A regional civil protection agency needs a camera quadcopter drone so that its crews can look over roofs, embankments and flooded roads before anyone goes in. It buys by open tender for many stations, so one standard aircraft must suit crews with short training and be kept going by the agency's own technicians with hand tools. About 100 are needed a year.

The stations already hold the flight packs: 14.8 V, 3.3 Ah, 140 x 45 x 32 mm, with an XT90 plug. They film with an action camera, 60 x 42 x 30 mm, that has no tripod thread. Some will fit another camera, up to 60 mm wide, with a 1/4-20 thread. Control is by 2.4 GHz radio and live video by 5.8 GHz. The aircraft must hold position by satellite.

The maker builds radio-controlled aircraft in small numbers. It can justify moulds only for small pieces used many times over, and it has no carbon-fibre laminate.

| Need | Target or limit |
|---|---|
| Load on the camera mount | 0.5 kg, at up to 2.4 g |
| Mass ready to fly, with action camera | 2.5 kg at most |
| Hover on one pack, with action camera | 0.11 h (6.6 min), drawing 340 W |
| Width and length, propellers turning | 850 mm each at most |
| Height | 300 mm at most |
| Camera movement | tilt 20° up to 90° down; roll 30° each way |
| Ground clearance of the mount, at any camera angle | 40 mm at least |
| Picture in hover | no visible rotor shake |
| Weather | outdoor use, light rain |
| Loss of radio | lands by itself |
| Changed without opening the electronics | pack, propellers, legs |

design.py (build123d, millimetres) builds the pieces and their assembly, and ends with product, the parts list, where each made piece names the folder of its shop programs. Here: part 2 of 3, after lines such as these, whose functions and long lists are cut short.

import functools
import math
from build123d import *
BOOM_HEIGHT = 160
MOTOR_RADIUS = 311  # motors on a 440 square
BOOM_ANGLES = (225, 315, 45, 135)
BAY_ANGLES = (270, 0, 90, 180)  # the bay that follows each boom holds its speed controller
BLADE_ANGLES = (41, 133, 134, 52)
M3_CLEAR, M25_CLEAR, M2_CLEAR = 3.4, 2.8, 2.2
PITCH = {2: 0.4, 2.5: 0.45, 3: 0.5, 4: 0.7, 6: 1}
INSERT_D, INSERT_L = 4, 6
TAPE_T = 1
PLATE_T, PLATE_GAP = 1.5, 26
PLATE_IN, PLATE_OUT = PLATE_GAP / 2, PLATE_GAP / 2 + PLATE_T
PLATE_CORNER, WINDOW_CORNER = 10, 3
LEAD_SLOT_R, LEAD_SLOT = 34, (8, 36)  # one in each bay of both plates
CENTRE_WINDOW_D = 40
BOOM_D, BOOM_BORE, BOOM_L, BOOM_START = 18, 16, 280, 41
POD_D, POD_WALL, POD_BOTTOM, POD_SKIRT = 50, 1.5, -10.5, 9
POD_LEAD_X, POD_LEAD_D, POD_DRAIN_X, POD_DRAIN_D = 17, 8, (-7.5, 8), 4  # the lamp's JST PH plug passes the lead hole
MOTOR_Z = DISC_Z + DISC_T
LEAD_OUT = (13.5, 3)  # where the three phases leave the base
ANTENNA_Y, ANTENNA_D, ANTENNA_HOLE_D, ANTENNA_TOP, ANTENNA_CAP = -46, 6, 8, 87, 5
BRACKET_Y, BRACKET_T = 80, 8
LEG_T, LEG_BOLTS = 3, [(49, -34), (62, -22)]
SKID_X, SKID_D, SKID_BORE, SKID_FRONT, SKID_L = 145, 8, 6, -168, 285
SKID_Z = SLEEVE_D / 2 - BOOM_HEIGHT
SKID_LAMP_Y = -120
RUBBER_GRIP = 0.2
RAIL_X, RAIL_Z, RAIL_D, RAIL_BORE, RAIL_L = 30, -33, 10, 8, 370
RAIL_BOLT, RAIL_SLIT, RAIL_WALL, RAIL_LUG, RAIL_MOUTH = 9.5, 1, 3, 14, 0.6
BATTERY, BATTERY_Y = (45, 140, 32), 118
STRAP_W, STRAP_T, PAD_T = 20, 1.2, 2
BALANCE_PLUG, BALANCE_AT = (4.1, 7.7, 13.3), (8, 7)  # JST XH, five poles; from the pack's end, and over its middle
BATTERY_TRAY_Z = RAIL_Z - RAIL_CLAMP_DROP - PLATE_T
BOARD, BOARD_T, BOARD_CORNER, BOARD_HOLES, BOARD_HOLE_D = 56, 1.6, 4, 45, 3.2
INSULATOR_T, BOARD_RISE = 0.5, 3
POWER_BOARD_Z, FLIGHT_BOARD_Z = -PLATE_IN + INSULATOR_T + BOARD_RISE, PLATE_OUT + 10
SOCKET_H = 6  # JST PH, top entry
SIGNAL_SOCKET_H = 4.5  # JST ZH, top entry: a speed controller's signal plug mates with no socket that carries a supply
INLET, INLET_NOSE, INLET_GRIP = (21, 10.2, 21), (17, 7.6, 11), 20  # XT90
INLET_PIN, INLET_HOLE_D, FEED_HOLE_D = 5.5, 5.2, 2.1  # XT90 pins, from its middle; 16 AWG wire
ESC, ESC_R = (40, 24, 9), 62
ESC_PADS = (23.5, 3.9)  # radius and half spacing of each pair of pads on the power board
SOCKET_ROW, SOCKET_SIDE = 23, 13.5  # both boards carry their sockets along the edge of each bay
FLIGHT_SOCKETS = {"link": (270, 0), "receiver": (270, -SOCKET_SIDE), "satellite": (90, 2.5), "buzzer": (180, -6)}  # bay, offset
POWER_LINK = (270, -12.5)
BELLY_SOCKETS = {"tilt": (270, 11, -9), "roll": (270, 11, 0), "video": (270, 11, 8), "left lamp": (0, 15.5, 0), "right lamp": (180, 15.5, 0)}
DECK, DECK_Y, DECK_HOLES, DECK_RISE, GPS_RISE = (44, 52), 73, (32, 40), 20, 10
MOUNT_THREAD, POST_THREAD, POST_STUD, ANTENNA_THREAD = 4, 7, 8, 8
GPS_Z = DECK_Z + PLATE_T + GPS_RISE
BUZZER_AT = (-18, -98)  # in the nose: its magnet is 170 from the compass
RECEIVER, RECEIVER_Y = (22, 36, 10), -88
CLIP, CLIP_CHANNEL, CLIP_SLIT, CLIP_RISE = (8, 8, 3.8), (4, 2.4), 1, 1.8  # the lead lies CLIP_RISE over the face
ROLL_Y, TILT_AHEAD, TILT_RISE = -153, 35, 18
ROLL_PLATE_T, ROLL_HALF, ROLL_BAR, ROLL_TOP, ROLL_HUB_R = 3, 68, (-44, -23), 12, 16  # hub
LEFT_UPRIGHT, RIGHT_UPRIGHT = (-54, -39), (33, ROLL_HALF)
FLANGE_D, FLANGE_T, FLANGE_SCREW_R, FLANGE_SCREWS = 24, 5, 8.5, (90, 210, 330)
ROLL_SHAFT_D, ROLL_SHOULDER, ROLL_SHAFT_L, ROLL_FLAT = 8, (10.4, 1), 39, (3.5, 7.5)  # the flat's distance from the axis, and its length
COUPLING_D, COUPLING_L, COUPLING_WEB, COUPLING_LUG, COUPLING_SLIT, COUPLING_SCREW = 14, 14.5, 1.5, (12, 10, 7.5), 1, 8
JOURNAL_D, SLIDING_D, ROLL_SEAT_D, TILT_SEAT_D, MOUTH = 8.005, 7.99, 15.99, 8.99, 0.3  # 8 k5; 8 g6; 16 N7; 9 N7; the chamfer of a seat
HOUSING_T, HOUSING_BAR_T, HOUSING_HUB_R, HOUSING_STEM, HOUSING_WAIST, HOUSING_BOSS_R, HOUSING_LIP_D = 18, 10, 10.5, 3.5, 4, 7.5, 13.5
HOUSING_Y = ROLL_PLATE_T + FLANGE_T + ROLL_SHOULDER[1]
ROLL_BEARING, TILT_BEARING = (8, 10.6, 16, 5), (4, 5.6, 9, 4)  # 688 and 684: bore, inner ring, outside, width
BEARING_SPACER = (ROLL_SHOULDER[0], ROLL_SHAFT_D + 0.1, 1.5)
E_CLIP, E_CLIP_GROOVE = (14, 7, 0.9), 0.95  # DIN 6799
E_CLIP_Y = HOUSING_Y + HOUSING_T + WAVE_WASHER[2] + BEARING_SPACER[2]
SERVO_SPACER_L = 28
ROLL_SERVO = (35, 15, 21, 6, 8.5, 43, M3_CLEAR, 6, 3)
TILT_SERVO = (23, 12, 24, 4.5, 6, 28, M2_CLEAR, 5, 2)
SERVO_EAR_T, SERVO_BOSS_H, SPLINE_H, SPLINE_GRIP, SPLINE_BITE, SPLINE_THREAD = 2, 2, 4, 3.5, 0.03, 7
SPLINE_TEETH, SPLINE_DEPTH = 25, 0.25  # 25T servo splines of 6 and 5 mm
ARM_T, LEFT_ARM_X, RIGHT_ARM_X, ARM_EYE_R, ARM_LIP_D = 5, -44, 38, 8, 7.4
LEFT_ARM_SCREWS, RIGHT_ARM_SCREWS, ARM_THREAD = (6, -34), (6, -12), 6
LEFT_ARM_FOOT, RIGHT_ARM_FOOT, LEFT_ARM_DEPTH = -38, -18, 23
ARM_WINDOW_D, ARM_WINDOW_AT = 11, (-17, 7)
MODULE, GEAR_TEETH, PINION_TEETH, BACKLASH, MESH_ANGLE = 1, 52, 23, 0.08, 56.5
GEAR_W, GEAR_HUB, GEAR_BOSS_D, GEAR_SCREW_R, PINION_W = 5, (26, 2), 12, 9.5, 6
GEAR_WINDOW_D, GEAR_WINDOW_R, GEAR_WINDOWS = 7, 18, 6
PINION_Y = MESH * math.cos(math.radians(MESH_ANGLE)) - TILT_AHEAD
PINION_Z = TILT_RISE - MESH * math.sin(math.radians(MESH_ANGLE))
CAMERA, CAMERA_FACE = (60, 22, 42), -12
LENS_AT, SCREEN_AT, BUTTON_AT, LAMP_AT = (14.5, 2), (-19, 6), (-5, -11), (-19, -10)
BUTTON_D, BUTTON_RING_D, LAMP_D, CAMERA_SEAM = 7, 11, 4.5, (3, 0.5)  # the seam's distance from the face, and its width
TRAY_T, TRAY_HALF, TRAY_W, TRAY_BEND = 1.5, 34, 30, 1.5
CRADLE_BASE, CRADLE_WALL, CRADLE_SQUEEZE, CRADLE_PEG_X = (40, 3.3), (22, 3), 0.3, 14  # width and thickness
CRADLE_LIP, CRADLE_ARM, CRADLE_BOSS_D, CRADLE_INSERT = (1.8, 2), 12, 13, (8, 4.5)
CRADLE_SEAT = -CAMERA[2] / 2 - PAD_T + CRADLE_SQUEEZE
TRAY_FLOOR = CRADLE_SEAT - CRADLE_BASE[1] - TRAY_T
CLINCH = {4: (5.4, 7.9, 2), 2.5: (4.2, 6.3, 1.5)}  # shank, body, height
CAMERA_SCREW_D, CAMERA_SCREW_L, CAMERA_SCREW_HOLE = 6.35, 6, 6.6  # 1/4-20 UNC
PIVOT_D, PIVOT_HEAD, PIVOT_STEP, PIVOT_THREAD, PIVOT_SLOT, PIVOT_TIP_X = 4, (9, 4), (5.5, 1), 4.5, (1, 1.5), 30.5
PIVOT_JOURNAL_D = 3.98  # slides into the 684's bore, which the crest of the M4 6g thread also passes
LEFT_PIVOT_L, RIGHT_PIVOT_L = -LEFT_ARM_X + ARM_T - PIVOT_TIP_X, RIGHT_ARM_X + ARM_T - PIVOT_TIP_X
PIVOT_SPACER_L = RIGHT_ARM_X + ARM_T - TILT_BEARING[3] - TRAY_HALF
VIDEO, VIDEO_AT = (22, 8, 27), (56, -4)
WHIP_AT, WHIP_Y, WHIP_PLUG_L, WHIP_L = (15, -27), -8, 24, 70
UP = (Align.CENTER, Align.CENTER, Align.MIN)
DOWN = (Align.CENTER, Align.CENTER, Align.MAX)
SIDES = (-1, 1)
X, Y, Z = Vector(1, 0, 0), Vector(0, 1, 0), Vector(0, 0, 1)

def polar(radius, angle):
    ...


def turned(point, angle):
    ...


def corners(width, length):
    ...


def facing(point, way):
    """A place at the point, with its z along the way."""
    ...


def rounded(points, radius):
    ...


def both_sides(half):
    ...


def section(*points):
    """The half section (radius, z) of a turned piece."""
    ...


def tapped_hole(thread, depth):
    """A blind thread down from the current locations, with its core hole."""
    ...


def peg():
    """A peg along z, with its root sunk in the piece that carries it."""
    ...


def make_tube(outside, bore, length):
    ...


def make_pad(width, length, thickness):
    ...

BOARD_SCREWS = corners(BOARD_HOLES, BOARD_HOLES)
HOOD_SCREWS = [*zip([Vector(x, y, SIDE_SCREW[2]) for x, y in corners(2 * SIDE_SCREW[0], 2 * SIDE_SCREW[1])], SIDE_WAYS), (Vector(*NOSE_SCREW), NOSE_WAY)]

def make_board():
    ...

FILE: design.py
def make_board_insulator():
    with BuildPart() as sheet:
        with BuildSketch():
            RectangleRounded(BOARD, BOARD, BOARD_CORNER)
            Circle(CENTRE_WINDOW_D / 2, mode=Mode.SUBTRACT)
            with Locations(*BOARD_SCREWS):
                Circle(M3_CLEAR / 2, mode=Mode.SUBTRACT)
        extrude(amount=INSULATOR_T)
    return sheet.part


def make_flight_board():
    return make_board()


def make_deck():
    with BuildPart() as deck:
        with BuildSketch():
            RectangleRounded(*DECK, PLATE_CORNER)
            Circle(DECK_HOLES[0] / 2, mode=Mode.SUBTRACT)
            with Locations(*corners(*DECK_HOLES)):
                Circle(M3_CLEAR / 2, mode=Mode.SUBTRACT)
        extrude(amount=PLATE_T)
    return deck.part


def make_battery_inlet():
    """XT90 board plug: its shroud hangs down from z = 0."""
    with BuildPart() as inlet:
        Box(*INLET, align=DOWN)
        chamfer(inlet.edges().filter_by(Axis.Z).group_by(Axis.X)[0], 3)
        with Locations((0, 0, -INLET[2])):
            Box(*INLET_NOSE, align=UP, mode=Mode.SUBTRACT)
    return inlet.part


def make_battery_plug():
    """XT90 socket on the pack's leads; its sheath gives a grip below the rails."""
    with BuildPart() as plug:
        Box(*INLET[:2], INLET_GRIP, align=DOWN)
        chamfer(plug.edges().filter_by(Axis.Z).group_by(Axis.X)[0], 3)
        Box(INLET_NOSE[0], INLET_NOSE[1] + 0.04, INLET_NOSE[2] - 0.5, align=UP)
    return plug.part


PHASE_Y, PHASE_Z = (-3, 1, 5), ESC[2] + 1.5


def make_speed_controller():
    """A sleeved board with its capacitor and three 3.5 mm bullet sockets."""
    with BuildPart() as controller:
        Box(*ESC, align=UP)
        fillet(controller.edges().filter_by(Axis.X), 2)
        with BuildSketch(Plane.YZ.offset(-ESC[0] / 2)):
            with Locations(*[(y, PHASE_Z) for y in PHASE_Y]):
                Circle(1.9)
        extrude(amount=12)
        with Locations((ESC[0] / 2 - 6, 0, ESC[2] + 2)):
            Cylinder(4, ESC[1] - 6, rotation=(90, 0, 0))
    return controller.part


def make_satellite_module():
    with BuildPart() as module:
        with BuildSketch():
            RectangleRounded(DECK_HOLES[0] + 8, DECK_HOLES[1] + 8, 3)
            with Locations(*corners(*DECK_HOLES)):
                Circle(BOARD_HOLE_D / 2, mode=Mode.SUBTRACT)
        extrude(amount=BOARD_T)
        with BuildSketch():  # patch antenna
            RectangleRounded(25, 25, 2)
        extrude(amount=BOARD_T + 4)
        Box(17, 22, 2.5, align=DOWN)  # receiver can
        with Locations((0, -DECK_HOLES[1] / 2 - 1, 0)):  # socket
            Box(11, 6, 6, align=UP)
    return module.part


def make_receiver():
    with BuildPart() as receiver:
        Box(*RECEIVER, align=UP)
        fillet(receiver.edges().filter_by(Axis.Y), 1.5)
    return receiver.part


def make_buzzer():
    with BuildPart() as buzzer:
        Cylinder(6, 9.5, align=UP)
        with Locations((0, 0, 9.5)):
            Hole(1, 3)
    return buzzer.part


def make_antenna():
    r, length = ANTENNA_D / 2, ANTENNA_TOP - PLATE_OUT
    with BuildPart() as antenna:
        revolve(section((1.5, 0), (5, 0), (5, 8), (r, 12), (r, length), (r - 1, length), (r - 1, 14), (0, 14), (0, ANTENNA_THREAD), (1.5, ANTENNA_THREAD)), Axis.Z)
    return antenna.part


def make_antenna_cap():
    with BuildPart() as cap:
        Cylinder(ANTENNA_D / 2 + 0.3, ANTENNA_CAP, align=UP)
        fillet(cap.edges().sort_by(Axis.Z)[-1], 2)
        Cylinder(ANTENNA_D / 2 - 1, 4, align=DOWN)
    return cap.part


def make_skid_lamp():
    with BuildPart() as lamp:
        with Locations((0, 0, 2.5)):
            Box(7, 12, 7, align=UP)
        fillet(lamp.edges().group_by(Axis.Z)[-1], 2)
        Cylinder(SKID_D / 2, 12, rotation=(90, 0, 0), mode=Mode.SUBTRACT)
    return lamp.part


# ---------------------------------------------------------------- camera mount
def servo_holes(servo):
    length, output, spacing = servo[0], servo[4], servo[5]
    return [output - length / 2 + s * spacing / 2 for s in SIDES]


def make_servo_case(servo):
    """The output's axis is z, and z = 0 is the face of the ears that is screwed down."""
    length, width, under, over, output, spacing, hole, spline, _ = servo
    with BuildPart() as case:
        with BuildSketch(Plane.XY.offset(-under)):
            with Locations((output - length / 2, 0)):
                RectangleRounded(length, width, 2.2)
        extrude(amount=under + over)
        with BuildSketch():
            with Locations((output - length / 2, 0)):
                RectangleRounded(spacing + hole + 2.4, width - 1, 2)
            with Locations(*[(x, 0) for x in servo_holes(servo)]):
                Circle(hole / 2, mode=Mode.SUBTRACT)
        extrude(amount=-SERVO_EAR_T)
        Cylinder(width / 2 - 1, over + SERVO_BOSS_H, align=UP)
        Cylinder(spline / 2 + 0.05, over + SERVO_BOSS_H, align=UP, mode=Mode.SUBTRACT)
    return case.part


def spline_points(d):
    """The corners of a servo spline, with a tooth on +x."""
    return [polar(d / 2 - SPLINE_DEPTH * (k % 2), 180 * k / SPLINE_TEETH) for k in range(2 * SPLINE_TEETH)]


def make_servo_output(servo):
    neck, spline, screw = servo[3] + SERVO_BOSS_H, servo[7], servo[8]
    with BuildPart() as output:
        Cylinder(spline / 2, neck, align=UP)
        with BuildSketch(Plane.XY.offset(neck)):
            Polygon(*spline_points(spline), align=None)
        extrude(amount=SPLINE_H)
        with Locations((0, 0, neck + SPLINE_H)):
            Hole(screw / 2, SPLINE_THREAD)
    return output.part


def housing_outline():
    low, high = servo_holes(ROLL_SERVO)
    hub, end = HOUSING_HUB_R + 1.5, 3
    with BuildSketch(mode=Mode.PRIVATE) as outline:
        Polygon(*both_sides([(HOUSING_STEM, low - end), (HOUSING_STEM, -high - 1.5 * end), (hub, -HOUSING_WAIST), (hub, HOUSING_WAIST), (HOUSING_STEM, high + end)]), align=None)
        Rectangle(2 * RAIL_X, 2 * HOUSING_WAIST)
        with PolarLocations(RAIL_X, 2):
            Circle(HOUSING_BOSS_R)
            Rectangle(RAIL_LUG, 2 * HOUSING_BOSS_R, align=(Align.MIN, Align.CENTER))
        fillet(outline.vertices().filter_by(lambda v: abs(v.X) < RAIL_X - 1 and low < v.Y < high), 3.5)
    return outline.sketch


def make_roll_housing():
    """Clamps both rails and carries the servo and the roll bearings, which a wave washer presses toward the lip between them."""
    with BuildPart() as housing:
        with BuildSketch(Plane.XY.offset(-HOUSING_T)):
            add(housing_outline())
            with Locations(*[(s * RAIL_X, 0) for s in SIDES]):
                Circle(RAIL_D / 2, mode=Mode.SUBTRACT)
            with PolarLocations(RAIL_X, 2):
                Rectangle(RAIL_LUG, RAIL_SLIT, align=(Align.MIN, Align.CENTER), mode=Mode.SUBTRACT)
            with Locations(*[(0, y) for y in servo_holes(ROLL_SERVO)]):  # M3 through
                Circle(1.5, mode=Mode.SUBTRACT)
        extrude(amount=HOUSING_BAR_T)
        Cylinder(HOUSING_HUB_R, HOUSING_T, align=DOWN)
        for z, way in ((0, Z), (-HOUSING_T, -Z)):
            with Locations(facing((0, 0, z), way)):
                CounterBoreHole(HOUSING_LIP_D / 2, ROLL_SEAT_D / 2, ROLL_BEARING[3])
                Cone(ROLL_SEAT_D / 2, ROLL_SEAT_D / 2 + MOUTH, MOUTH, align=DOWN, mode=Mode.SUBTRACT)
        with Locations(*[(s * RAIL_X, 0, -HOUSING_T) for s in SIDES]):
            Cone(RAIL_D / 2 + RAIL_MOUTH, RAIL_D / 2, RAIL_MOUTH, align=UP, mode=Mode.SUBTRACT)
        with Locations(*[facing((s * (RAIL_X + RAIL_BOLT), 0, HOUSING_BAR_T / 2 - HOUSING_T), Y) for s in SIDES]):
            Cylinder(M3_CLEAR / 2, 4 * RAIL_D, mode=Mode.SUBTRACT)
    return housing.part


ROLL_SOCKET, PINION_SOCKET = ROLL_SERVO[7] - SPLINE_BITE, TILT_SERVO[7] - SPLINE_BITE
JOURNAL_END = HOUSING_Y + ROLL_BEARING[3] + 1
FLANGE_HOLES = [polar(FLANGE_SCREW_R, -a) for a in FLANGE_SCREWS]


def make_roll_shaft():
    """From z = 0: the pilot for the roll plate, the flange, the front bearing's journal, the length that the rear one slides on, the clip's groove, and the flat for the coupling."""
    r, journal, sliding, shoulder, groove = ROLL_SHAFT_D / 2, JOURNAL_D / 2, SLIDING_D / 2, ROLL_SHOULDER[0] / 2, E_CLIP[1] / 2
    front, back = ROLL_PLATE_T, ROLL_PLATE_T + FLANGE_T
    with BuildPart() as shaft:
        revolve(section((0, 0), (r - 0.4, 0), (r, 0.4), (r, front), (FLANGE_D / 2, front), (FLANGE_D / 2, back), (shoulder, back), (shoulder, HOUSING_Y), (journal, HOUSING_Y),
                        (journal, JOURNAL_END), (sliding, JOURNAL_END + 1), (sliding, E_CLIP_Y), (groove, E_CLIP_Y), (groove, E_CLIP_Y + E_CLIP_GROOVE), (sliding, E_CLIP_Y + E_CLIP_GROOVE),
                        (sliding, ROLL_SHAFT_L - MOUTH), (sliding - MOUTH, ROLL_SHAFT_L), (0, ROLL_SHAFT_L)), Axis.Z)
        with Locations((0, -ROLL_FLAT[0], ROLL_SHAFT_L)):
            Box(ROLL_SHAFT_D, ROLL_SHAFT_D, ROLL_FLAT[1], align=(Align.CENTER, Align.MAX, Align.MAX), mode=Mode.SUBTRACT)
        with Locations(*[(*p, front) for p in FLANGE_HOLES]):  # M2.5 through
            Cylinder(1.25, FLANGE_T, align=UP, mode=Mode.SUBTRACT)
    return shaft.part


def make_bearing_spacer():
    return make_tube(*BEARING_SPACER)


COUPLING_BORE_L = COUPLING_L - SPLINE_GRIP - COUPLING_WEB
PINCH_AT = Vector(-COUPLING_SCREW, 0, COUPLING_LUG[2] / 2)


def make_roll_coupling():
    """A metal servo hub, screwed on the spline. The shaft finds its own depth in the D bore at z = 0 before the pinch screw is drawn tight, so that nothing strains the servo."""
    with BuildPart() as coupling:
        Cylinder(COUPLING_D / 2, COUPLING_L, align=UP)
        Box(*COUPLING_LUG, align=(Align.MAX, Align.CENTER, Align.MIN))
        with BuildSketch():
            Circle(ROLL_SHAFT_D / 2)
            with Locations((ROLL_FLAT[0], 0)):
                Rectangle(ROLL_SHAFT_D, ROLL_SHAFT_D, align=(Align.MIN, Align.CENTER), mode=Mode.SUBTRACT)
            Rectangle(COUPLING_LUG[0], COUPLING_SLIT, align=(Align.MAX, Align.CENTER))
        extrude(amount=COUPLING_BORE_L, mode=Mode.SUBTRACT)
        with BuildSketch(Plane.XY.offset(COUPLING_L)):
            Polygon(*spline_points(ROLL_SOCKET), align=None)
        extrude(amount=-SPLINE_GRIP, mode=Mode.SUBTRACT)
        Cylinder(M3_CLEAR / 2, COUPLING_L, align=UP, mode=Mode.SUBTRACT)
        with Locations(facing(PINCH_AT, Y)):  # clear on one side of the slit, M3 on the other
            Cylinder(M3_CLEAR / 2, COUPLING_LUG[1], align=UP, mode=Mode.SUBTRACT)
            Cylinder(1.5, COUPLING_LUG[1], align=DOWN, mode=Mode.SUBTRACT)
    return coupling.part


ARM_SCREWS = [(LEFT_ARM_X - ARM_T / 2, z) for z in LEFT_ARM_SCREWS] + [(RIGHT_ARM_X + ARM_T / 2, z) for z in RIGHT_ARM_SCREWS]


def make_roll_plate():
    low, high = ROLL_BAR
    with BuildPart() as plate:
        with BuildSketch() as outline:
            Polygon((-ROLL_HALF, low), (ROLL_HALF, low), (ROLL_HALF, ROLL_TOP), (RIGHT_UPRIGHT[0], ROLL_TOP), (RIGHT_UPRIGHT[0], high), (ROLL_HUB_R, high), (ROLL_HUB_R, 0), (-ROLL_HUB_R, 0),
                    (-ROLL_HUB_R, high), (LEFT_UPRIGHT[1], high), (LEFT_UPRIGHT[1], ROLL_TOP), (LEFT_UPRIGHT[0], ROLL_TOP), (LEFT_UPRIGHT[0], high), (-ROLL_HALF, high), align=None)
            Circle(ROLL_HUB_R)
            fillet(outline.vertices().filter_by(lambda v: abs(v.Y) > 1), 2)
            Circle(ROLL_SHAFT_D / 2 + 0.05, mode=Mode.SUBTRACT)
            with Locations(*[polar(FLANGE_SCREW_R, a) for a in FLANGE_SCREWS], *ARM_SCREWS):
                Circle(M25_CLEAR / 2, mode=Mode.SUBTRACT)
            with Locations(WHIP_AT):
                Circle(M3_CLEAR / 2, mode=Mode.SUBTRACT)
        extrude(amount=-ROLL_PLATE_T)
    return plate.part


def tilt_arm(side, foot, screws):
    """Drawn with x running forward or back so that the bearing goes in from z = ARM_T, the outer face."""
    eye = (-side * TILT_AHEAD, TILT_RISE)
    with BuildPart() as arm:
        with BuildSketch() as outline:
            with BuildLine():
                nose = CenterArc(eye, ARM_EYE_R, 90 - 10 * side, side * 155)
                Polyline(nose @ 1, *[(side * y, z) for y, z in foot], (0, ROLL_TOP), nose @ 0)
            make_face()
            fillet(outline.vertices().filter_by(lambda v: abs(v.X) > 1 and v.Y < 0), 4)
            with Locations((side * ARM_WINDOW_AT[0], ARM_WINDOW_AT[1])):
                Circle(ARM_WINDOW_D / 2, mode=Mode.SUBTRACT)
        extrude(amount=ARM_T)
        with Locations((*eye, ARM_T)):
            CounterBoreHole(ARM_LIP_D / 2, TILT_SEAT_D / 2, TILT_BEARING[3])
            Cone(TILT_SEAT_D / 2, TILT_SEAT_D / 2 + MOUTH, MOUTH, align=DOWN, mode=Mode.SUBTRACT)
        with Locations(*[facing((0, z, ARM_T / 2), X * side) for z in screws]):
            tapped_hole(2.5, ARM_THREAD)
    return arm.part


def make_right_arm():
    return tilt_arm(1, [(-10, RIGHT_ARM_FOOT), (0, RIGHT_ARM_FOOT)], RIGHT_ARM_SCREWS)


def make_left_arm():
    length, width, output = TILT_SERVO[0], TILT_SERVO[1], TILT_SERVO[4]
    with BuildPart() as arm:
        add(tilt_arm(-1, [(-LEFT_ARM_DEPTH, -8), (-LEFT_ARM_DEPTH, LEFT_ARM_FOOT), (0, LEFT_ARM_FOOT)], LEFT_ARM_SCREWS))
        with BuildSketch():
            with Locations((-PINION_Y, PINION_Z + output - length / 2)):
                RectangleRounded(width + 0.4, length + 0.4, 2)
            with Locations(*[(-PINION_Y, PINION_Z + z) for z in servo_holes(TILT_SERVO)]):  # M2 through
                Circle(1)
        extrude(amount=ARM_T, mode=Mode.SUBTRACT)
    return arm.part


def gear_outline(teeth):
    """Involute teeth, 20 degrees, with a tooth on +x."""
    pitch = MODULE * teeth / 2
    base, tip, root = pitch * math.cos(math.radians(20)), pitch + MODULE, pitch - 1.25 * MODULE
    involute = lambda r: math.tan(a := math.acos(min(base / r, 1))) - a
    half = lambda r: math.degrees((math.pi * MODULE / 2 - BACKLASH) / (2 * pitch) + involute(pitch) - involute(r))
    start = max(base, root)
    with BuildSketch(mode=Mode.PRIVATE) as outline:
        with BuildLine():
            for at in (k * 360 / teeth for k in range(teeth)):
                for s in SIDES:
                    ThreePointArc(*[polar(r, at + s * half(r)) for r in (start, (start + tip) / 2, tip)])
                    if root < start:
                        Line(polar(root, at + s * half(root)), polar(start, at + s * half(start)))
                Line(polar(tip, at - half(tip)), polar(tip, at + half(tip)))
                Line(polar(root, at + half(root)), polar(root, at + 360 / teeth - half(root)))
        make_face()
    return outline.sketch


GEAR_L = -LEFT_ARM_X + ARM_T - TILT_BEARING[3] - TRAY_HALF
GEAR_NOSE = 2
GEAR_SCREWS = [polar(GEAR_SCREW_R, a - MESH_ANGLE) for a in (0, 180)]
GEAR_WINDOW_AT = [polar(GEAR_WINDOW_R, k * 360 / GEAR_WINDOWS) for k in range(GEAR_WINDOWS)]
PIVOT_BORE, PIVOT_SPACER_D = TILT_BEARING[0] + 0.1, TILT_BEARING[1] + 0.2


def make_tilt_gear():
    """Its hub lies on the tray at z = 0, and its nose on the bearing's inner ring."""
    with BuildPart() as gear:
        with BuildSketch(Plane.XY.offset(GEAR_HUB[1])):
            add(gear_outline(GEAR_TEETH))
            with Locations(*GEAR_WINDOW_AT):
                Circle(GEAR_WINDOW_D / 2, mode=Mode.SUBTRACT)
        extrude(amount=GEAR_W)
        Cylinder(GEAR_HUB[0] / 2, GEAR_HUB[1], align=UP)
        Cylinder(GEAR_BOSS_D / 2, GEAR_L - GEAR_NOSE, align=UP)
        Cylinder(PIVOT_SPACER_D / 2, GEAR_L, align=UP)
        Cylinder(PIVOT_BORE / 2, GEAR_L, align=UP, mode=Mode.SUBTRACT)
        with Locations(*GEAR_SCREWS):
            Cylinder(M25_CLEAR / 2, GEAR_L, align=UP, mode=Mode.SUBTRACT)
    return gear.part


def make_pinion():
    """Its socket has the teeth of the servo's spline."""
    with BuildPart() as pinion:
        with BuildSketch():
            add(gear_outline(PINION_TEETH))
            Circle(M2_CLEAR / 2, mode=Mode.SUBTRACT)
        extrude(amount=PINION_W)
        with BuildSketch(Plane.XY.offset(PINION_W)):
            Polygon(*spline_points(PINION_SOCKET), align=None)
        extrude(amount=-SPLINE_GRIP, mode=Mode.SUBTRACT)
        with Locations((0, 0, PINION_W)):
            Cone(PINION_SOCKET / 2 - SPLINE_DEPTH, PINION_SOCKET / 2 - SPLINE_DEPTH + 2 * MOUTH, 2 * MOUTH, align=DOWN, mode=Mode.SUBTRACT)
    return pinion.part


def make_pivot(length):
    """A slotted shoulder screw, M4 at its tip; the step under its head bears on the inner ring."""
    r, journal, run_out, top = PIVOT_D / 2, PIVOT_JOURNAL_D / 2, PIVOT_THREAD - length, PIVOT_STEP[1] + PIVOT_HEAD[1]
    with BuildPart() as pivot:
        revolve(section((0, -length), (r - 0.5, -length), (r, 0.5 - length), (r, run_out), (journal, run_out + 0.5), (journal, 0), (PIVOT_STEP[0] / 2, 0),
                        (PIVOT_STEP[0] / 2, PIVOT_STEP[1]), (PIVOT_HEAD[0] / 2, PIVOT_STEP[1]), (PIVOT_HEAD[0] / 2, top), (0, top)), Axis.Z)
        with Locations((0, 0, top)):
            Box(2 * PIVOT_HEAD[0], *PIVOT_SLOT, align=DOWN, mode=Mode.SUBTRACT)
    return pivot.part


def make_left_pivot():
    return make_pivot(LEFT_PIVOT_L)


def make_right_pivot():
    return make_pivot(RIGHT_PIVOT_L)


def make_pivot_spacer():
    return make_tube(PIVOT_SPACER_D, PIVOT_BORE, PIVOT_SPACER_L)


def make_camera_tray():
    """A bent U whose cheeks reach up to the tilt axis, x."""
    with BuildPart() as tray:
        with BuildSketch(Plane.XZ):
            with Locations((0, TRAY_FLOOR)):
                RectangleRounded(2 * TRAY_HALF, 2 * TRAY_HALF, TRAY_BEND + TRAY_T, align=(Align.CENTER, Align.MIN))
            with Locations((0, TRAY_FLOOR + TRAY_T)):
                RectangleRounded(2 * (TRAY_HALF - TRAY_T), 2 * TRAY_HALF, TRAY_BEND, align=(Align.CENTER, Align.MIN), mode=Mode.SUBTRACT)
        extrude(amount=TRAY_W / 2, both=True)
        with BuildSketch(Plane.YZ):
            Circle(TRAY_W / 2)
            Rectangle(TRAY_W, TRAY_HALF, align=(Align.CENTER, Align.MAX))
            Circle(CLINCH[4][0] / 2, mode=Mode.SUBTRACT)
        extrude(amount=TRAY_HALF, both=True, mode=Mode.INTERSECT)
        with Locations(*[facing((-TRAY_HALF, s * GEAR_SCREW_R, 0), X) for s in SIDES]):
            Cylinder(CLINCH[2.5][0] / 2, TRAY_T, align=UP, mode=Mode.SUBTRACT)
        with Locations((0, 0, TRAY_FLOOR)):
            Cylinder(CAMERA_SCREW_HOLE / 2, TRAY_T, align=UP, mode=Mode.SUBTRACT)
        with Locations(*[(s * CRADLE_PEG_X, 0, TRAY_FLOOR) for s in SIDES]):
            Cylinder(M3_CLEAR / 2, TRAY_T, align=UP, mode=Mode.SUBTRACT)
    return tray.part


def make_camera_cradle():
    """The action camera has no tripod thread. It slides in sideways between the front lip, the back and the top arm, which presses it on the pad;
    the tray's cheeks then shut it in. The camera screw holds this cradle, or in its place a camera up to 60 wide that has the thread."""
    front, back, top, floor = CAMERA_FACE, CAMERA_FACE + CAMERA[1], CAMERA[2] / 2, TRAY_FLOOR + TRAY_T
    lip, wall = -top + CRADLE_LIP[1], CRADLE_WALL[1]
    with BuildPart() as cradle:
        with BuildSketch(Plane.YZ):
            Polygon((front - CRADLE_LIP[0], floor), (back + wall, floor), (back + wall, lip), (back, lip), (back, CRADLE_SEAT), (front, CRADLE_SEAT), (front, lip), (front - CRADLE_LIP[0], lip), align=None)
        extrude(amount=CRADLE_BASE[0] / 2, both=True)
        with BuildSketch(Plane.YZ) as hook:
            Polygon((back, lip), (back + wall, lip), (back + wall, top + wall), (back - CRADLE_ARM, top + wall / 2), (back - CRADLE_ARM, top), (back, top), align=None)
            fillet(hook.vertices().sort_by(Axis.Y)[-1], wall)
        extrude(amount=CRADLE_WALL[0] / 2, both=True)
        with Locations((0, 0, floor)):
            Cylinder(CRADLE_BOSS_D / 2, CRADLE_INSERT[1], align=UP)
            Cylinder(CRADLE_INSERT[0] / 2, CRADLE_INSERT[1], align=UP, mode=Mode.SUBTRACT)
        with Locations(*[facing((s * CRADLE_PEG_X, 0, floor), -Z) for s in SIDES]):
            add(peg())
    return cradle.part


CAMERA_PAD, CAMERA_PAD_HOLE = (CRADLE_BASE[0], CAMERA[1] - 3), CRADLE_BOSS_D + 0.5


def make_camera_pad():
    with BuildPart() as pad:
        add(make_pad(*CAMERA_PAD, PAD_T))
        Cylinder(CAMERA_PAD_HOLE / 2, PAD_T, align=UP, mode=Mode.SUBTRACT)
    return pad.part


CAMERA_FRONT = Plane.XZ.offset(-CAMERA_FACE)


def make_camera():
    with BuildPart() as camera:
        with Locations((0, CAMERA_FACE + CAMERA[1] / 2, 0)):
            Box(*CAMERA)
        fillet(camera.edges(), 1.5)
        with BuildSketch(CAMERA_FRONT.offset(-CAMERA_SEAM[0])):  # the seam behind the face plate
            Rectangle(CAMERA[0], CAMERA[2])
            RectangleRounded(CAMERA[0] - 2 * CAMERA_SEAM[1], CAMERA[2] - 2 * CAMERA_SEAM[1], 1, mode=Mode.SUBTRACT)
        extrude(amount=-CAMERA_SEAM[1], mode=Mode.SUBTRACT)
        with BuildSketch(CAMERA_FRONT):  # the screen's recess, the ring round the mode button, and the recording lamp's window
            with Locations(SCREEN_AT):
                RectangleRounded(12, 15, 1)
            with Locations(BUTTON_AT):
                Circle(BUTTON_RING_D / 2)
                Circle(BUTTON_D / 2, mode=Mode.SUBTRACT)
            with Locations(LAMP_AT):
                Circle(LAMP_D / 2)
        extrude(amount=-0.8, mode=Mode.SUBTRACT)
        with BuildSketch(CAMERA_FRONT):
            with Locations(BUTTON_AT):
                Circle(BUTTON_D / 2)
        extrude(amount=1)
        with Locations((-17, 0, CAMERA[2] / 2)):  # shutter button
            Cylinder(5, 0.8, align=UP)
    return camera.part


def make_camera_lens():
    with BuildPart() as lens:
        revolve(section((0, 0), (9.5, 0), (9.5, 4), (8.5, 5), (7, 5), (6.5, 4.2), (4.5, 5.3), (2.3, 5.9), (0, 6)), Axis.Z)
    return lens.part


def make_camera_screen():
    with BuildPart() as screen:
        with BuildSketch():
            RectangleRounded(12, 15, 1)
        extrude(amount=0.5)
    return screen.part


def make_camera_screw():
    with BuildPart() as screw:
        Cylinder(6.5, 5, align=UP)
        with PolarLocations(6.9, 12):
            Cylinder(0.9, 5, align=UP, mode=Mode.SUBTRACT)
        Cylinder(CAMERA_SCREW_D / 2, CAMERA_SCREW_L, align=DOWN)
    return screw.part


def make_video_transmitter():
    with BuildPart() as transmitter:
        Box(VIDEO[0], VIDEO[2], VIDEO[1], align=UP)
        fillet(transmitter.edges().filter_by(Axis.Y), 1.5)
    return transmitter.part


def make_video_plug():
    with BuildPart() as plug:
        extrude(rounded([(5, -16), (19, -16), (19, -2), (13, -2), (13, -8), (5, -8)], 1), amount=6, dir=Z)
    return plug.part


def make_whip_base():
    """A right-angle SMA socket on a tapped foot, with the whip's plug on it."""
    with BuildPart() as base:
        Box(7, 7, -WHIP_Y + 3.5, align=UP)
        with BuildSketch(Plane.YZ):
            with Locations((0, -WHIP_Y)):
                Circle(3.2)
        extrude(amount=WHIP_PLUG_L)
        Cylinder(1.5, 5, align=UP, mode=Mode.SUBTRACT)
    return base.part


def make_whip():
    with BuildPart() as whip:
        Cone(4, 3.4, WHIP_L, align=UP)
        fillet(whip.edges().sort_by(Axis.Z)[-1], 2)
    return whip.part


# ---------------------------------------------------------------- standard parts
BUTTON = {2: (4, 1.6, 1.3), 2.5: (4.7, 1.4, 1.5), 3: (5.7, 1.65, 2)}  # head, its height, key


@functools.cache
def make_screw(thread, length):
    head, height, key = BUTTON[thread]
    r, lead = thread / 2, 0.12 * thread
    with BuildPart() as screw:
        with BuildSketch(Plane.XZ):
            with BuildLine():
                Polyline((0.2 * head, height), (0, height), (0, -length), (r - lead, -length), (r, lead - length), (r, 0), (head / 2, 0), (head / 2, 0.15 * height))
                ThreePointArc((head / 2, 0.15 * height), (0.38 * head, 0.68 * height), (0.2 * head, height))
            make_face()
        revolve(axis=Axis.Z)
        with BuildSketch(Plane.XY.offset(height)):
            RegularPolygon(key / 2, 6, major_radius=False)
        extrude(amount=-0.6 * height, mode=Mode.SUBTRACT)
    return screw.part


@functools.cache
def make_nut(thread, flats, height, collar=0):
    with BuildPart() as nut:
        with BuildSketch():
            RegularPolygon(flats / 2, 6, major_radius=False)
        extrude(amount=height)
        edge = 0.12 * height
        revolve(section((0, 0), (flats / 2, 0), (0.58 * flats, edge), (0.58 * flats, height - edge), (flats / 2, height), (0, height)), Axis.Z, mode=Mode.INTERSECT)
        if collar:
            with Locations((0, 0, height)):
                Cone(0.47 * flats, 0.4 * flats, collar, align=UP)
        Cylinder(thread / 2, height + collar, align=UP, mode=Mode.SUBTRACT)
    return nut.part


def make_insert(thread=3, outside=INSERT_D):
    with BuildPart() as insert:
        Cylinder(outside / 2, INSERT_L, align=DOWN)
        Hole(thread / 2)
    return insert.part


def make_e_clip():
    outside, groove, thick = E_CLIP
    with BuildPart() as clip:
        with BuildSketch():
            Circle(outside / 2)
            Circle(groove / 2, mode=Mode.SUBTRACT)
            Polygon((0, -0.35 * groove), (outside, -0.6 * groove), (outside, 0.6 * groove), (0, 0.35 * groove), align=None, mode=Mode.SUBTRACT)
        extrude(amount=thick)
    return clip.part


def make_clinch_nut(thread):
    shank, body, height = CLINCH[thread]
    with BuildPart() as nut:
        revolve(section((thread / 2, -0.9), (shank / 2, -0.9), (shank / 2, 0), (body / 2, 0), (body / 2, height), (thread / 2, height)), Axis.Z)
    return nut.part


def make_standoff(length, stud=0):
    with BuildPart() as standoff:
        with BuildSketch():
            RegularPolygon(2.75, 6, major_radius=False)
        extrude(amount=length)
        with Locations((0, 0, length)):
            Hole(1.5, POST_THREAD if stud else length)
        if stud:
            Cylinder(1.5, stud, align=DOWN)
    return standoff.part

def make_soft_mount():
    length = FLIGHT_BOARD_Z - PLATE_OUT
    with BuildPart() as mount:
        revolve(section((1.5, 0), (3.7, 0), (3.7, 2), (3.2, length / 2), (3.7, length - 2), (3.7, length), (1.5, length)), Axis.Z)
        with Locations((0, 0, length / 2)):
            Cylinder(1.5, length - 2 * MOUNT_THREAD)
    return mount.part


def make_grommet(bore, groove, flange, wall, lip):
    r, t = bore / 2, wall / 2
    with BuildPart() as grommet:
        revolve(section((r, -t - lip), (flange / 2 - 0.6, -t - lip), (flange / 2, 0.6 - t - lip), (flange / 2, -t), (groove / 2, -t), (groove / 2, t), (flange / 2, t), (flange / 2, t + lip - 0.6),
                        (flange / 2 - 0.6, t + lip), (r, t + lip)), Axis.Z)
    return grommet.part


def make_cap(tube):
    with BuildPart() as cap:
        with Locations((0, 0, 2)):
            Cylinder(tube / 2 + 1.2, 9, align=DOWN)
        fillet(cap.edges().sort_by(Axis.Z)[-1], 1.8)
        with Locations((0, 0, 2)):  # the dimple in its end
            Hole(1.25, 0.6)
        Cylinder((tube - RUBBER_GRIP) / 2, 7, align=DOWN, mode=Mode.SUBTRACT)
    return cap.part


def make_cable_clip():
    """The lead runs along x, and is pressed in through the slit."""
    with BuildPart() as clip:
        Box(*CLIP, align=UP)
        chamfer(clip.edges().filter_by(Axis.X).group_by(Axis.Z)[-1], 1.5)
        with Locations((0, 0, CLIP_RISE)):
            Box(CLIP[0], *CLIP_CHANNEL, mode=Mode.SUBTRACT)
            Box(CLIP[0], CLIP_SLIT, CLIP[2], align=UP, mode=Mode.SUBTRACT)
    return clip.part


def make_inner_ring(bearing):
    return make_tube(bearing[1], bearing[0], bearing[3])


def make_outer_ring(bearing):
    return make_tube(bearing[2], bearing[1] + 0.2, bearing[3])


# ---------------------------------------------------------------- places
HUB = Pos(0, 0, BOOM_HEIGHT)
ARMS = [HUB * Rot(0, 0, a) for a in BOOM_ANGLES]
BAYS = [HUB * Rot(0, 0, a) for a in BAY_ANGLES]
PODS = [arm * Pos(MOTOR_RADIUS, 0, 0) for arm in ARMS]
MOTORS = [pod * Pos(0, 0, MOTOR_Z) for pod in PODS]
SPINDLES = [Pos(pod.position) * Rot(0, 0, a) for pod, a in zip(PODS, BLADE_ANGLES)]
ROLL = HUB * Pos(0, ROLL_Y, RAIL_Z)
TILT = ROLL * Pos(0, -TILT_AHEAD, TILT_RISE)
CARRIER = HUB * Pos(0, BATTERY_Y, BATTERY_TRAY_Z)
UPRIGHT = Rot(90, 0, 0)  # stands a flat piece up, facing the nose
QUARTERS = corners(2, 2)
LEG_Y = BRACKET_Y + (BRACKET_T + LEG_T) / 2
RAIL_FRONT = ROLL_Y + HOUSING_Y + HOUSING_T - HOUSING_BAR_T
LEFT_FACE, RIGHT_FACE = LEFT_ARM_X - ARM_T, RIGHT_ARM_X + ARM_T
TO_PINION = Vector(0, *polar(1, -MESH_ANGLE))
ROLL_SERVO_Y = HOUSING_Y + HOUSING_T + SERVO_SPACER_L
ROLL_SERVO_AT = ROLL * Location(Plane((0, ROLL_SERVO_Y, 0), x_dir=Z, z_dir=-Y))
COUPLING_Y = ROLL_SERVO_Y - ROLL_SERVO[3] - SERVO_BOSS_H - SPLINE_H + SPLINE_GRIP - COUPLING_L
COUPLING_AT = ROLL * Location(Plane((0, COUPLING_Y, 0), x_dir=Z, z_dir=Y))
TILT_SERVO_AT = ROLL * Location(Plane((LEFT_FACE, PINION_Y, PINION_Z), x_dir=Z, z_dir=X))
PINION_X = LEFT_FACE + TILT_SERVO[3] + SERVO_BOSS_H + SPLINE_H + PINION_W - SPLINE_GRIP
VIDEO_FACE = ROLL * Pos(VIDEO_AT[0], 0, VIDEO_AT[1]) * UPRIGHT


def copies(piece, places):
    return [place * piece for place in places]


def on_frame(points, z, way=Z):
    return [HUB * facing((*point, z), way) for point in points]


def on_pods(points, z, way=Z):
    return [pod * facing((*point, z), way) for pod in PODS for point in points]


def handed(side, y):
    """The place of a flat piece that is drawn for the +x side."""
    return HUB * Pos(0, y, 0) * Rot(0, 0, 90 - 90 * side) * UPRIGHT


def on_hood(depth):
    return [HUB * facing(point - way * depth, way) for point, way in HOOD_SCREWS]


def on_legs(y, way):
    return [HUB * facing((a * x, b * y, z), Y * (b * way)) for a, b in QUARTERS for x, z in LEG_BOLTS]


def tilt_bearings():
    return [TILT * facing((LEFT_FACE, 0, 0), X), TILT * facing((RIGHT_FACE, 0, 0), -X)]


def roll_bearings():
    return [ROLL * facing((0, HOUSING_Y + y, 0), Y) for y in (0, HOUSING_T - ROLL_BEARING[3])]


# ---------------------------------------------------------------- cables
# Leads end at the mouths of their sockets and terminals: their crimped plugs are left out
def route(body, place, d, *points):
    """A cable's way through the corner points, each rounded to 3.25 diameters."""
    p, way = [(place * Pos(*point)).position for point in points], []
    for a, b, c in zip(p, p[1:], p[2:]):
        before, after = (b - a).normalized(), (c - b).normalized()
        angle = before.get_angle(after)
        radius = max(3.25 * d, 90 * d / max(angle, 5))
        start = b - before * (radius * math.tan(math.radians(angle / 2)))
        inward, steps = (after - before * after.dot(before)).normalized(), math.ceil(angle / 31)
        for t in (math.radians(angle * k / steps) for k in range(steps + 1)):
            spot = start + before * (radius * math.sin(t)) + inward * (radius * (1 - math.cos(t)))
            if (spot - (way[-1][1] if way else p[0])).length > 0.5 and (spot - p[-1]).length > 0.5:
                way.append((body, spot, before * math.cos(t) + inward * math.sin(t)))
    return [(body, p[0], (p[1] - p[0]).normalized()), *way, (body, p[-1], (p[-1] - p[-2]).normalized())]


def cable(d, colour, way):
    return {"d": d, "finish": f"{colour} rubber", "through": [[body, [round(v, 2) for v in point], [round(v, 3) for v in heading]] for body, point, heading in way]}


def lead(colours, bay, *points, place=HUB, then=(), twist=0):
    """Cores side by side, which start in a row along the edge of that bay, and twist by so many degrees on their way."""
    way, across, rows = [*route("frame", place, LEAD, *points), *then], Vector(*polar(CORE + 0.05, bay + 90)), []
    for (_, _, before), (_, _, after) in zip([way[0], *way], way):
        across = across - (before + after) * (across.dot(after) / (1 + before.dot(after)))
        rows.append(across.rotate(Axis((0, 0, 0), after), twist * len(rows) / (len(way) - 1)))
    return [cable(CORE, colour, [(body, point + row * (k - (len(colours) - 1) / 2), heading) for (body, point, heading), row in zip(way, rows)]) for k, colour in enumerate(colours)]


def in_bay(angle, x, y, z):
    return (*turned((x, y), angle), z)


def in_pod(x, y, z):
    return MOTOR_RADIUS + x, y, z


POWER_TOP, FLIGHT_TOP = POWER_BOARD_Z + BOARD_T + SOCKET_H, FLIGHT_BOARD_Z + BOARD_T + SOCKET_H
SIGNAL_TOP = FLIGHT_BOARD_Z + BOARD_T + SIGNAL_SOCKET_H
CORE, LEAD, SHEATHED, PHASE, FEED, MAIN = 1.1, 1.4, 3, 2.5, 2.5, 5  # 26 AWG, coaxial or flat, six cores, 16 AWG twice, 10 AWG
TWIN, SIGNAL, TRIPLE, LINK = ("red", "black"), ("white", "black"), ("orange", "red", "#6b3a22"), ("red", "black", "white", "yellow")  # from pin 1
ARCH = 6  # how far a lead rises over its socket
LAMP_TWIST = 65  # so that both cores lie on the LED strip
BELLY = POWER_BOARD_Z - SOCKET_H - ARCH
ESC_END, ESC_Z, PHASE_TURN = ESC_R - ESC[0] / 2, TAPE_T - PLATE_IN, 16.5


def from_flight_board(bay, side, mouth=FLIGHT_TOP):
    """Out of a socket of the flight board, and over to the slot in the plates."""
    return [in_bay(bay, SOCKET_ROW, side, mouth), in_bay(bay, SOCKET_ROW, side, FLIGHT_TOP + ARCH), in_bay(bay, LEAD_SLOT_R, side, FLIGHT_TOP + ARCH)]


def from_belly(name):
    """Out of a socket under the power board, to the level between the lower plate and the rails."""
    bay, radius, offset = BELLY_SOCKETS[name]
    return [in_bay(bay, radius, offset, z) for z in (POWER_BOARD_Z - SOCKET_H, BELLY)]


def arm_cables(arm, angle):
    """One arm's three phases, its two feeds and its lamp lead. The bay lies 45 degrees from the boom."""
    out, z, bend, lamp_z = LEAD_OUT[0], MOTOR_Z + LEAD_OUT[1], 3.25 * PHASE, POD_BOTTOM - POD_SKIRT
    low, pitch = z - 2 * bend, PHASE + 0.2
    phases = [cable(PHASE, "black", route("frame", arm, PHASE, in_pod(out, y, z), in_pod(out + bend, y, z), in_pod(out + bend, y, low), (turn * math.sqrt(2) - y, y, low),
                                          in_bay(45, turn, socket, low), in_bay(45, ESC_END - 6, socket, ESC_Z + PHASE_Z), in_bay(45, ESC_END, socket, ESC_Z + PHASE_Z)))
              for y, turn, socket in zip((pitch, 0, -pitch), (PHASE_TURN + pitch, PHASE_TURN, PHASE_TURN - pitch), PHASE_Y)]
    feed_z = POWER_BOARD_Z + BOARD_T + FEED / 2
    feeds = [cable(FEED, colour, route("frame", arm, FEED, *[in_bay(45, x, -s * ESC_PADS[1], feed_z) for x in (ESC_PADS[0], ESC_END)])) for s, colour in zip(SIDES, TWIN)]
    strip = POD_D / 2 + CORE / 2 + 0.3
    lamp = lead(TWIN, angle - 45, in_bay(-45, SOCKET_ROW, SOCKET_SIDE, POWER_TOP), in_bay(-45, SOCKET_ROW, SOCKET_SIDE, 4),
                (BOOM_START - 4.5, -2.5, 4), (120, -2.5, 4), (170, -5.6, 3.5), (220, -5.6, -2.5),
                in_pod(-45, 0, -3), in_pod(POD_LEAD_X - 0.5, 0, -3), in_pod(POD_LEAD_X - 0.5, 0, lamp_z - 5.5), in_pod(strip, 0, lamp_z - 5.5), in_pod(strip, 0, lamp_z + 2), place=arm, twist=LAMP_TWIST)
    return [*phases, *feeds, *lamp]


BEHIND_LEG, UNDER_PLATE = -LEG_Y + LEG_T / 2 + CLIP_RISE, -PLATE_OUT - CLIP_RISE
LAMP_RUN = [(x, BEHIND_LEG, z) for x, z in ((102, -42), (123, -74), (136, -112))]
VIDEO_RUN = [(x, BEHIND_LEG, z) for x, z in ((82, -38.5), (100, -47))]
TILT_RUN = [(-13, y, UNDER_PLATE) for y in (-56, -96)]
LAMP_RUNS = [[(s * x, y, z) for x, y, z in LAMP_RUN] for s in SIDES]
CLIPS = [*((a, b, Y) for run in LAMP_RUNS for a, b in zip(run, run[1:])), (*VIDEO_RUN, Y), (*TILT_RUN, -Z)]  # each sits half way along a straight run


def clip_place(start, end, way):
    return HUB * Location(Plane((Vector(start) + Vector(end)) / 2 - way * CLIP_RISE, x_dir=Vector(end) - Vector(start), z_dir=way))


def skid_lamp_lead(side, name):
    top = SKID_Z + 6.5
    down = [(54, 0, BELLY), (74, -62, -23.5), *LAMP_RUN, (SKID_X - 13, BEHIND_LEG, -134), (SKID_X - 13, -94, -140), (SKID_X, -104, top), (SKID_X, SKID_LAMP_Y + 6, top)]
    return lead(TWIN, BELLY_SOCKETS[name][0], *from_belly(name), *[(side * x, y, z) for x, y, z in down])


def pack_leads():
    """The main leads hang in a loop, for the isolators' and the tray's travel. The balance lead ends in its plug on the pack's side."""
    front, z = BATTERY_Y - BATTERY[1] / 2, BATTERY_TRAY_Z - PAD_T - BATTERY[2] / 2
    loop = [(front, z), (front - 16, z), (18, -103), (-38, -103), (0, -58), (0, POWER_BOARD_Z - INLET[2] - INLET_GRIP)]
    out, beside, high = 9 - BATTERY[0] / 2, -(BATTERY[0] + BALANCE_PLUG[0]) / 2, z + BALANCE_AT[1]
    return [*[cable(MAIN, colour, route("frame", HUB, MAIN, *[(-s * INLET_PIN, *point) for point in loop])) for s, colour in zip(SIDES, TWIN)],
            cable(LEAD, "white", route("frame", HUB, LEAD, (out, front, high), (out, front - ARCH, high), (beside, front - ARCH, high), (beside, front + BALANCE_AT[0], high)))]


def all_cables():
    over, servo_top, servo_back = FLIGHT_TOP + ARCH, PINION_Z + TILT_SERVO[4], ROLL_Y + ROLL_SERVO_Y + ROLL_SERVO[2]
    receiver_y, buzzer_z, video_y = RECEIVER_Y + RECEIVER[1] / 2, PLATE_OUT + 4, -TAPE_T - VIDEO[1] / 2
    plug_y, plug_z = -TAPE_T - VIDEO[1] - 3, VIDEO_AT[1] - 6
    buzzer, satellite_x, camera_back = FLIGHT_SOCKETS["buzzer"], -FLIGHT_SOCKETS["satellite"][1], CAMERA_FACE + CAMERA[1]
    return [
        *pack_leads(),
        *[c for arm, angle in zip(ARMS, BOOM_ANGLES) for c in arm_cables(arm, angle)],
        *[c for bay in BAY_ANGLES for c in lead(SIGNAL, bay, *from_flight_board(bay, SOCKET_SIDE, SIGNAL_TOP), in_bay(bay, LEAD_SLOT_R, SOCKET_SIDE, 10), in_bay(bay, LEAD_SLOT_R, 9.5, -6), in_bay(bay, ESC_END, 9.5, -6))],
        *lead(LINK, POWER_LINK[0], *from_flight_board(*FLIGHT_SOCKETS["link"]), *[in_bay(POWER_LINK[0], x, y, z) for x, y, z in (
            (LEAD_SLOT_R, 0, 30), (LEAD_SLOT_R, POWER_LINK[1], 12), (LEAD_SLOT_R, POWER_LINK[1], 4.5), (SOCKET_ROW, POWER_LINK[1], 4.5), (SOCKET_ROW, POWER_LINK[1], POWER_TOP))]),
        cable(SHEATHED, "grey", route("frame", HUB, SHEATHED, (satellite_x, SOCKET_ROW, FLIGHT_TOP), (satellite_x, SOCKET_ROW, GPS_Z + 3), (satellite_x, DECK_Y - DECK_HOLES[1] / 2 - 4, GPS_Z + 3))),
        *lead(TWIN, buzzer[0], *[in_bay(buzzer[0], SOCKET_ROW, buzzer[1], z) for z in (FLIGHT_TOP, over + ARCH)], (-SOCKET_ROW, -36, over + ARCH), (BUZZER_AT[0], -76, buzzer_z), (BUZZER_AT[0], BUZZER_AT[1] + 6, buzzer_z)),
        *lead(TRIPLE, 270, *from_flight_board(*FLIGHT_SOCKETS["receiver"])[:2], (-SOCKET_SIDE, -42, over), (-7, -60, PLATE_OUT + 6), (-7, receiver_y, PLATE_OUT + 6)),
        cable(LEAD, "grey", route("frame", HUB, LEAD, (0, receiver_y, PLATE_OUT + 4), (0, ANTENNA_Y - 5, PLATE_OUT + 4))),
        *lead(TRIPLE, 270, *from_belly("roll"), (0, servo_back + 22, BELLY), (0, servo_back + 22, RAIL_Z - 18), (0, servo_back, RAIL_Z - 18)),
        *lead(TRIPLE, 270, *from_belly("tilt"), (BELLY_SOCKETS["tilt"][2], -40, BELLY), *TILT_RUN, (-20, -105, -20), (-44, -105, -21), (-58, -112, -27),
              then=route("roll frame", ROLL, LEAD, (-69, PINION_Y + 5, servo_top + 17), (-68, PINION_Y - 3, servo_top + 16), (-60, PINION_Y - 3, servo_top + 6), (-60, PINION_Y - 3, servo_top))),
        *skid_lamp_lead(1, "left lamp"), *skid_lamp_lead(-1, "right lamp"),
        *lead(TWIN, 270, *from_belly("video"), (BELLY_SOCKETS["video"][2], -30, BELLY), (42, -52, BELLY), (73, -72, -34), *VIDEO_RUN, (100, BEHIND_LEG, -60), (100, -92, -60),
              then=route("roll frame", ROLL, LEAD, (94, -6, -15), (94, -30, -14), (82, -30, plug_z), (82, plug_y, plug_z), (VIDEO_AT[0] + 19, plug_y, plug_z))),
        cable(LEAD, "black", route("camera", TILT, LEAD, (-18, camera_back, 0), (-18, camera_back + 9, 0), (10, camera_back + 9, 0))
              + route("roll frame", ROLL, LEAD, (42, -16, 38), (VIDEO_AT[0], video_y, 38), (VIDEO_AT[0], video_y, VIDEO_AT[1] + VIDEO[2] / 2))),
        cable(LEAD, "black", route("roll frame", ROLL, LEAD, (VIDEO_AT[0], -2.5, VIDEO_AT[1] - VIDEO[2] / 2), (VIDEO_AT[0], -2.5, WHIP_AT[1]), (WHIP_AT[0] + 3.5, -2.5, WHIP_AT[1]))),
    ]


# ---------------------------------------------------------------- what is made and what is bought
CARBON, BLACK, STEEL, GOLD, ANODISED = "#26282b plastic", "#18181a plastic", "stainless steel", "#d08a3c paint", "#2c3136 anodised"
LAMINATE, ACETAL, ALUMINIUM = "phenolic laminate", "acetal (POM)", "aluminium 6061-T6"
MOTOR = "brushless outrunner motor 2814, 765 rpm/V, 14.8 V 25 A, sensorless, N42SH magnets, stator of electrical steel M270-35A"
ROLL_DRIVE = "digital mini servo 5 V, 0.45 N m, metal gears 250:1, with potentiometer"
TILT_DRIVE = "digital micro servo 5 V, 0.17 N m, 270 degrees, metal gears 200:1, with potentiometer"
ACTION_CAMERA = "HD action camera 60 x 42 x 30 with its own cell"
PACK = "lithium polymer flight pack 4S 14.8 V 3.3 Ah 30C with balance plug"
STRIP = "self-adhesive LED strip 8 mm, 14.8 V 0.9 W, weatherproof"
TRANSMITTER, WHIP, AERIAL = "5.8 GHz video transmitter 14.8 V 2 W with power plug", "5.8 GHz whip antenna with right-angle SMA base", "2.4 GHz whip antenna with tapped base"


def made(name, material, finish, **more):
    return {name: {"folder": name.lower().replace(" ", "_"), "material": material, "finish": finish, **more}}


def unit(what, material, finish, grams, *threads):
    return {"bought": what, "material": material, "finish": finish, "grams": grams, **({"threads": list(threads)} if threads else {})}


def thread(d, start, end, male=False, pitch=None):
    return {"male": male, "d": d, "pitch": pitch or PITCH[d], "from": list(start), "to": list(end)}


def spline_thread(servo):
    top = servo[3] + SERVO_BOSS_H + SPLINE_H
    return thread(servo[8], (0, 0, top), (0, 0, top - SPLINE_THREAD))


def standard(size, *names, finish=STEEL):
    return {name: {"bought": size, "finish": finish} for name in names}
